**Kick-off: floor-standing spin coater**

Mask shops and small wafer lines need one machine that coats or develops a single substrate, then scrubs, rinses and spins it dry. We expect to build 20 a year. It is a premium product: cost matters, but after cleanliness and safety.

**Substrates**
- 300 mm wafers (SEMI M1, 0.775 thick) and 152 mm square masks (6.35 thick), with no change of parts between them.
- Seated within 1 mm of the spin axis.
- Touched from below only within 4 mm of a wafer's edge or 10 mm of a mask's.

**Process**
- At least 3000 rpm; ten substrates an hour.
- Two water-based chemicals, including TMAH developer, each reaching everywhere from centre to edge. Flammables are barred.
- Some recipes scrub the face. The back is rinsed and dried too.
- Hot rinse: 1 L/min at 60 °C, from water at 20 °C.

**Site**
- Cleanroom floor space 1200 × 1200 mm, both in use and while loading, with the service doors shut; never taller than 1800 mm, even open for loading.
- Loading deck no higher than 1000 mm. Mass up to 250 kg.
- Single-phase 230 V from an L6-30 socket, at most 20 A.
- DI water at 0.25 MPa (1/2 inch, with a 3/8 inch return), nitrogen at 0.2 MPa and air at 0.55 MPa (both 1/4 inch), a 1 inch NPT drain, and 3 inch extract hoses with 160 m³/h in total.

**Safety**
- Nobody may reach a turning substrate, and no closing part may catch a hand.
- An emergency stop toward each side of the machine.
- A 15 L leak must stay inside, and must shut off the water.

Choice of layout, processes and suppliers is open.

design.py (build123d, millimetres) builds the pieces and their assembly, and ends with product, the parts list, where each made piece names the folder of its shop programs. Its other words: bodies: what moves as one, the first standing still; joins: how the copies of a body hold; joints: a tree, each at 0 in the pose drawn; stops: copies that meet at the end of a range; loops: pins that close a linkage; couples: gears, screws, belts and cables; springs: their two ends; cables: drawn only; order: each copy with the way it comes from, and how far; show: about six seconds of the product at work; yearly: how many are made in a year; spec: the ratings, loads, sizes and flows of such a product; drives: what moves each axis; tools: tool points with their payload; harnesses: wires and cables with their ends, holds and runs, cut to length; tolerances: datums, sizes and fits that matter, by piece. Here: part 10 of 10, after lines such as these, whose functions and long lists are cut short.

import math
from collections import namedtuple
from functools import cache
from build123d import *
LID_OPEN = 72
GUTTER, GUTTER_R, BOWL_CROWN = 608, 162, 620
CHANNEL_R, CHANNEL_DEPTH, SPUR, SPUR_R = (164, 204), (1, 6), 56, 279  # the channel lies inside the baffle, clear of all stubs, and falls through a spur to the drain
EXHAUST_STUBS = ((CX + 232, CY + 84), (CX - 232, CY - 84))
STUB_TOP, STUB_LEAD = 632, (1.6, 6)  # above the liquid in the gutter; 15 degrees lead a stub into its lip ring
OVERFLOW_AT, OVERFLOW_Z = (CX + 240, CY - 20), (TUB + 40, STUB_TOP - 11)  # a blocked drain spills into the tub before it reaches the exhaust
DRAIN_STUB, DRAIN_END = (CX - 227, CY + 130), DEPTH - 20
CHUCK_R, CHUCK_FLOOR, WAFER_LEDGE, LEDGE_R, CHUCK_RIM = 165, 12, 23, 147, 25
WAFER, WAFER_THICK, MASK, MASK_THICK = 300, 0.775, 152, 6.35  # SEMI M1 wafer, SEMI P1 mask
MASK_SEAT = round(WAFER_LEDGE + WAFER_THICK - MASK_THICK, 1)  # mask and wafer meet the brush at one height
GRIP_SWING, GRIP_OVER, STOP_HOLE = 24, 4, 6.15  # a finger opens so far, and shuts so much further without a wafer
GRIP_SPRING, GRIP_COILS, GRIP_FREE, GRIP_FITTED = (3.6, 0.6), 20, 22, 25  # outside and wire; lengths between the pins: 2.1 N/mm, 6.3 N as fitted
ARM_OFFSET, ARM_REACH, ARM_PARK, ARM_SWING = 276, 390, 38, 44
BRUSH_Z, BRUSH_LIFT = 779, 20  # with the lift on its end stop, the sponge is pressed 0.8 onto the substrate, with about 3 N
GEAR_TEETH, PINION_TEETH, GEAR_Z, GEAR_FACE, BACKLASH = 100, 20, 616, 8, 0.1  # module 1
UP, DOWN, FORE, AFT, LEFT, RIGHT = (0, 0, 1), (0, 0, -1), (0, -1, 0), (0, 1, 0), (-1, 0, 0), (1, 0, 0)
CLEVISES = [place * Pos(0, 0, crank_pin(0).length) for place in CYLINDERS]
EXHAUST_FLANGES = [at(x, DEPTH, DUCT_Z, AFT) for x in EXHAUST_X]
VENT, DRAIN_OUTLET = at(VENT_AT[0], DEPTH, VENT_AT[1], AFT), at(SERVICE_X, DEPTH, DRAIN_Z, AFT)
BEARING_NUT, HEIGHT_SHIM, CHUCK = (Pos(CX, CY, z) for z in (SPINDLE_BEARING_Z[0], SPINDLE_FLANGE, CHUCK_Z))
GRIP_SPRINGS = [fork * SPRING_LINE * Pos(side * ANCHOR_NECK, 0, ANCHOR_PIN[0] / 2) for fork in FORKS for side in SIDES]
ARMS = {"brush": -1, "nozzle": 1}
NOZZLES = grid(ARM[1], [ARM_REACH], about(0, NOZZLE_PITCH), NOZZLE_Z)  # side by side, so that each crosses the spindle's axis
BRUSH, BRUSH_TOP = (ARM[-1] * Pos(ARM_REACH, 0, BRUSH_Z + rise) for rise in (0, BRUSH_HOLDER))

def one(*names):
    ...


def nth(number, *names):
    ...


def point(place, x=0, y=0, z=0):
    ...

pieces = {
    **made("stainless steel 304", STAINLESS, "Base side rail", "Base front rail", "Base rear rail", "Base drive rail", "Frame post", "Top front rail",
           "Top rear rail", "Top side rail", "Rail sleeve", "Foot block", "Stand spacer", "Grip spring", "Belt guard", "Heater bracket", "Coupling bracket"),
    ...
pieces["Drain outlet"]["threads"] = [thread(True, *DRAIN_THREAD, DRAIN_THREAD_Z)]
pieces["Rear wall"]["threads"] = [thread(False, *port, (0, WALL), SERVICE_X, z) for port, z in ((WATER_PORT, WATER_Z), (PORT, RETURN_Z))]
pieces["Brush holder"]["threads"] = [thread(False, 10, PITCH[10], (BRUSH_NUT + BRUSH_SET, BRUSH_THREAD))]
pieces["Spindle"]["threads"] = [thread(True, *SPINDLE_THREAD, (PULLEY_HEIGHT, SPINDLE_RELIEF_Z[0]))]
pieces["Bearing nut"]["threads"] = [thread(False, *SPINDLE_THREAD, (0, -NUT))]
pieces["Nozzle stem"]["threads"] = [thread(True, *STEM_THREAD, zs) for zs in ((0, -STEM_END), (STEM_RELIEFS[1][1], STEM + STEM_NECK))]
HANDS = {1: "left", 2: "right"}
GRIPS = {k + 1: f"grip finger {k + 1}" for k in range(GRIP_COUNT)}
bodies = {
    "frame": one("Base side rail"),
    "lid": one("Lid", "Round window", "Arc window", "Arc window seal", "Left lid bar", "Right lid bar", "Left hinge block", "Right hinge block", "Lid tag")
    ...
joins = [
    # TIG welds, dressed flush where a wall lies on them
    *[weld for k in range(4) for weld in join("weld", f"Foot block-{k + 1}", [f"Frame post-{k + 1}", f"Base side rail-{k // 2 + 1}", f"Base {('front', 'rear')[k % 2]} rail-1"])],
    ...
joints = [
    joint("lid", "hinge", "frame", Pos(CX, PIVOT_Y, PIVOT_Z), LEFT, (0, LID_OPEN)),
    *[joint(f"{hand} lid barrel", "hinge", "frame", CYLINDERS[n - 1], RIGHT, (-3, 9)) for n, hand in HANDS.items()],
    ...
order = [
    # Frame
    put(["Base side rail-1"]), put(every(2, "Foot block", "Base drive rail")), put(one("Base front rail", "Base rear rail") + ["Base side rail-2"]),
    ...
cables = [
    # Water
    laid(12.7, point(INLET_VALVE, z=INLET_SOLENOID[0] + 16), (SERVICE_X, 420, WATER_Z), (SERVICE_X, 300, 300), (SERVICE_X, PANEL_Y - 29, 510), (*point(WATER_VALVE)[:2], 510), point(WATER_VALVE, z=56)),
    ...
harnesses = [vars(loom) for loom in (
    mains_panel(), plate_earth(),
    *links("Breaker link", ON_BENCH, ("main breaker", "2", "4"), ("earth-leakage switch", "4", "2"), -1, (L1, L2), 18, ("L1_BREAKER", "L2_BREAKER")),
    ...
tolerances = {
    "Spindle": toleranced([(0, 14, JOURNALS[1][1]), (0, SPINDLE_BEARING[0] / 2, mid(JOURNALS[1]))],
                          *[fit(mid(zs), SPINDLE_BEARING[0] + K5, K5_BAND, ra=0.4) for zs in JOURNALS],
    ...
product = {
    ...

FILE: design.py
    "pieces": pieces,
    "bodies": bodies,
    "joins": joins,
    "joints": joints,
    "stops": [
        {"joint": "lid", "at": 0, "between": one("Lid", "Deck")},
        {"joint": "lid", "at": LID_OPEN, "between": one("Lid cylinder rod", "Lid cylinder barrel")},
        *[{"joint": "brush lift", "at": end, "between": one("Lift cylinder slide", "Lift cylinder body")} for end in (-BRUSH_LIFT, 0)],
        *[{"joint": f"{hand} door", "at": 0, "between": [f"{hand.title()} door-1", f"Door stop-{2 * n}"]} for n, hand in HANDS.items()],
        *[{"joint": f"{hand} door", "at": 90, "between": [f"Door hinge leaf-{2 * n - 1}", f"Left door hinge base-{n}"]} for n, hand in HANDS.items()],
        *[{"joint": name, "at": angle, "between": [f"Grip finger-{n}", met]} for n, name in GRIPS.items() for angle, met in ((-GRIP_SWING, f"Finger pin-{2 * n}"), (0, "Wafer-1"))],
        {"joint": "bay cover", "at": 0, "between": one("Bay cover", "Right wall")},
        {"joint": "heater door", "at": 0, "between": one("Heater door", "Rear wall")},
    ],
    "springs": [{"copy": f"Grip spring-{k + 1}", "from": ["spindle", point(place)], "to": [GRIPS[k // 2 + 1], point(place, z=GRIP_FITTED)]} for k, place in enumerate(GRIP_SPRINGS)],
    "loops": [{"between": [f"{hand} lid rod", "lid"], "at": point(CLEVISES[n - 1]), "axis": list(RIGHT)} for n, hand in HANDS.items()],
    "couples": [
        {"follows": "spin rotor", "drive": "spin", "between": one("Motor pulley", "Spindle pulley"), "belt": "Spin belt-1"},
        *[{"follows": f"{arm} rotor", "drive": f"{arm} arm", "ratio": -GEAR_TEETH / PINION_TEETH, "between": nth(n, "Arm pinion", "Arm gear")} for n, arm in enumerate(ARMS, 1)],
    ],
    "drives": [
        # Both cylinders at 0.55 MPa, less friction: 52 N m on the shut lid, and 28 N m on the open one, which asks 7; their check valves are the brake
        {"joint": "lid", "by": one("Lid cylinder barrel", "Lid cylinder rod"), "rated": 52, "peak": 52, "speed": 25, "brake": True},
        {"joint": "spin", "by": one("Spin motor case", "Spin motor shaft"), "rated": 2.1, "peak": 6.4, "speed": 3300 * 6, "brake": False},
        {"joint": "brush lift", "by": one("Lift cylinder body", "Lift cylinder slide"), "rated": 145, "peak": 145, "speed": 50, "brake": True},  # a check valve
        # Both arms reach the middle of the substrate: each leaves its rest only while the other's home sensor is made.
        *[{"joint": f"{arm} arm", "by": nth(n, "Arm motor case", "Arm motor shaft"), "rated": 1.5, "peak": 2.1, "speed": 60, "brake": False} for n, arm in enumerate(ARMS, 1)],
    ],
    "tools": [
        {"on": "Chuck-1", "at": point(CHUCK, z=WAFER_LEDGE), "payload_kg": 0.35},
        {"on": "Spray nozzle-2", "at": point(NOZZLES[1], z=-20), "payload_kg": 0},
        {"on": "Brush-1", "at": point(BRUSH, z=-16), "payload_kg": 0},
    ],
    "tolerances": tolerances,
    "cables": cables,
    "harnesses": harnesses,
    "order": order,
    "show": [
        {"move": {"lid": LID_OPEN}, "seconds": 1.2},
        {"move": {"spin": 90}, "seconds": 0.3, "steady": True},
        {"move": {"nozzle arm": ARM_PARK, "spin": 450}, "seconds": 1, "steady": True},
        {"move": {"nozzle arm": 0, "spin": 900}, "seconds": 0.8, "steady": True},
        {"move": {"brush arm": ARM_PARK, "spin": 1260}, "seconds": 0.7, "steady": True},
        {"move": {"brush lift": -BRUSH_LIFT, "spin": 1440}, "seconds": 0.4, "steady": True},
        {"move": {"brush arm": 21, "spin": 1800}, "seconds": 0.6, "steady": True},
        {"move": {"brush lift": 0, "spin": 1980}, "seconds": 0.3, "steady": True},
        {"move": {"brush arm": 0, "spin": 2160}, "seconds": 0.4, "steady": True},
        *[{"move": dict.fromkeys(GRIPS.values(), angle), "seconds": 0.2} for angle in (-GRIP_SWING, 0)],
        {"move": {"left close button": -3, "right close button": -3}, "seconds": 0.2},
        {"move": {"lid": 0}, "seconds": 1},
    ],
    "spec": {
        "grams": 205000,
        "volts": 230,
        "watts": 4100,
        "rpm": 3300,
        "wafer": WAFER,
        "bar": 5.5,
        "hot": {"Water heater-1": 85},  # where its cut-out opens
        "flows": [{"of": "water", "bar": 0, "in": [*DRAIN_STUB, GUTTER - CHANNEL_DEPTH[1] - 5], "out": point(DRAIN_OUTLET, z=23), "bore": 25},
                  {"of": "water", "bar": 0, "in": [*OVERFLOW_AT, OVERFLOW_Z[1] - 5], "out": [*OVERFLOW_AT, OVERFLOW_Z[0] + 5], "bore": 25},
                  *[{"of": "air", "bar": 0, "in": [*centre, STUB_TOP - 5], "out": point(flange, z=60), "bore": 50} for centre, flange in zip(EXHAUST_STUBS, EXHAUST_FLANGES)]],
        "wetted": one("Chuck", "Chuck hub", "Clamp ring", "Wafer guide", "Finger fork", "Grip finger", "Grip spring", "Nose seal", "Spindle seal", "Bowl wall", "Bowl floor",
                      "Splash rim", "Baffle ring", "Chamber floor", "Arm hood", "Hood seal", "Lid", "Round window", "Arc window",
                      "Nozzle head", "Nozzle stem", "Head gland", "Brush gland", "Brush", "Side tube", "Backside tube", "Backside nozzle"),
        "meets": ["DI water", "TMAH developer"],
        "mates": [["Chuck-1", "wafer pocket 300"], ["Chuck-1", "mask nest 152", point(CHUCK, z=MASK_SEAT), list(UP)], ["Drain outlet-1", "NPT 1"]],
    },
}
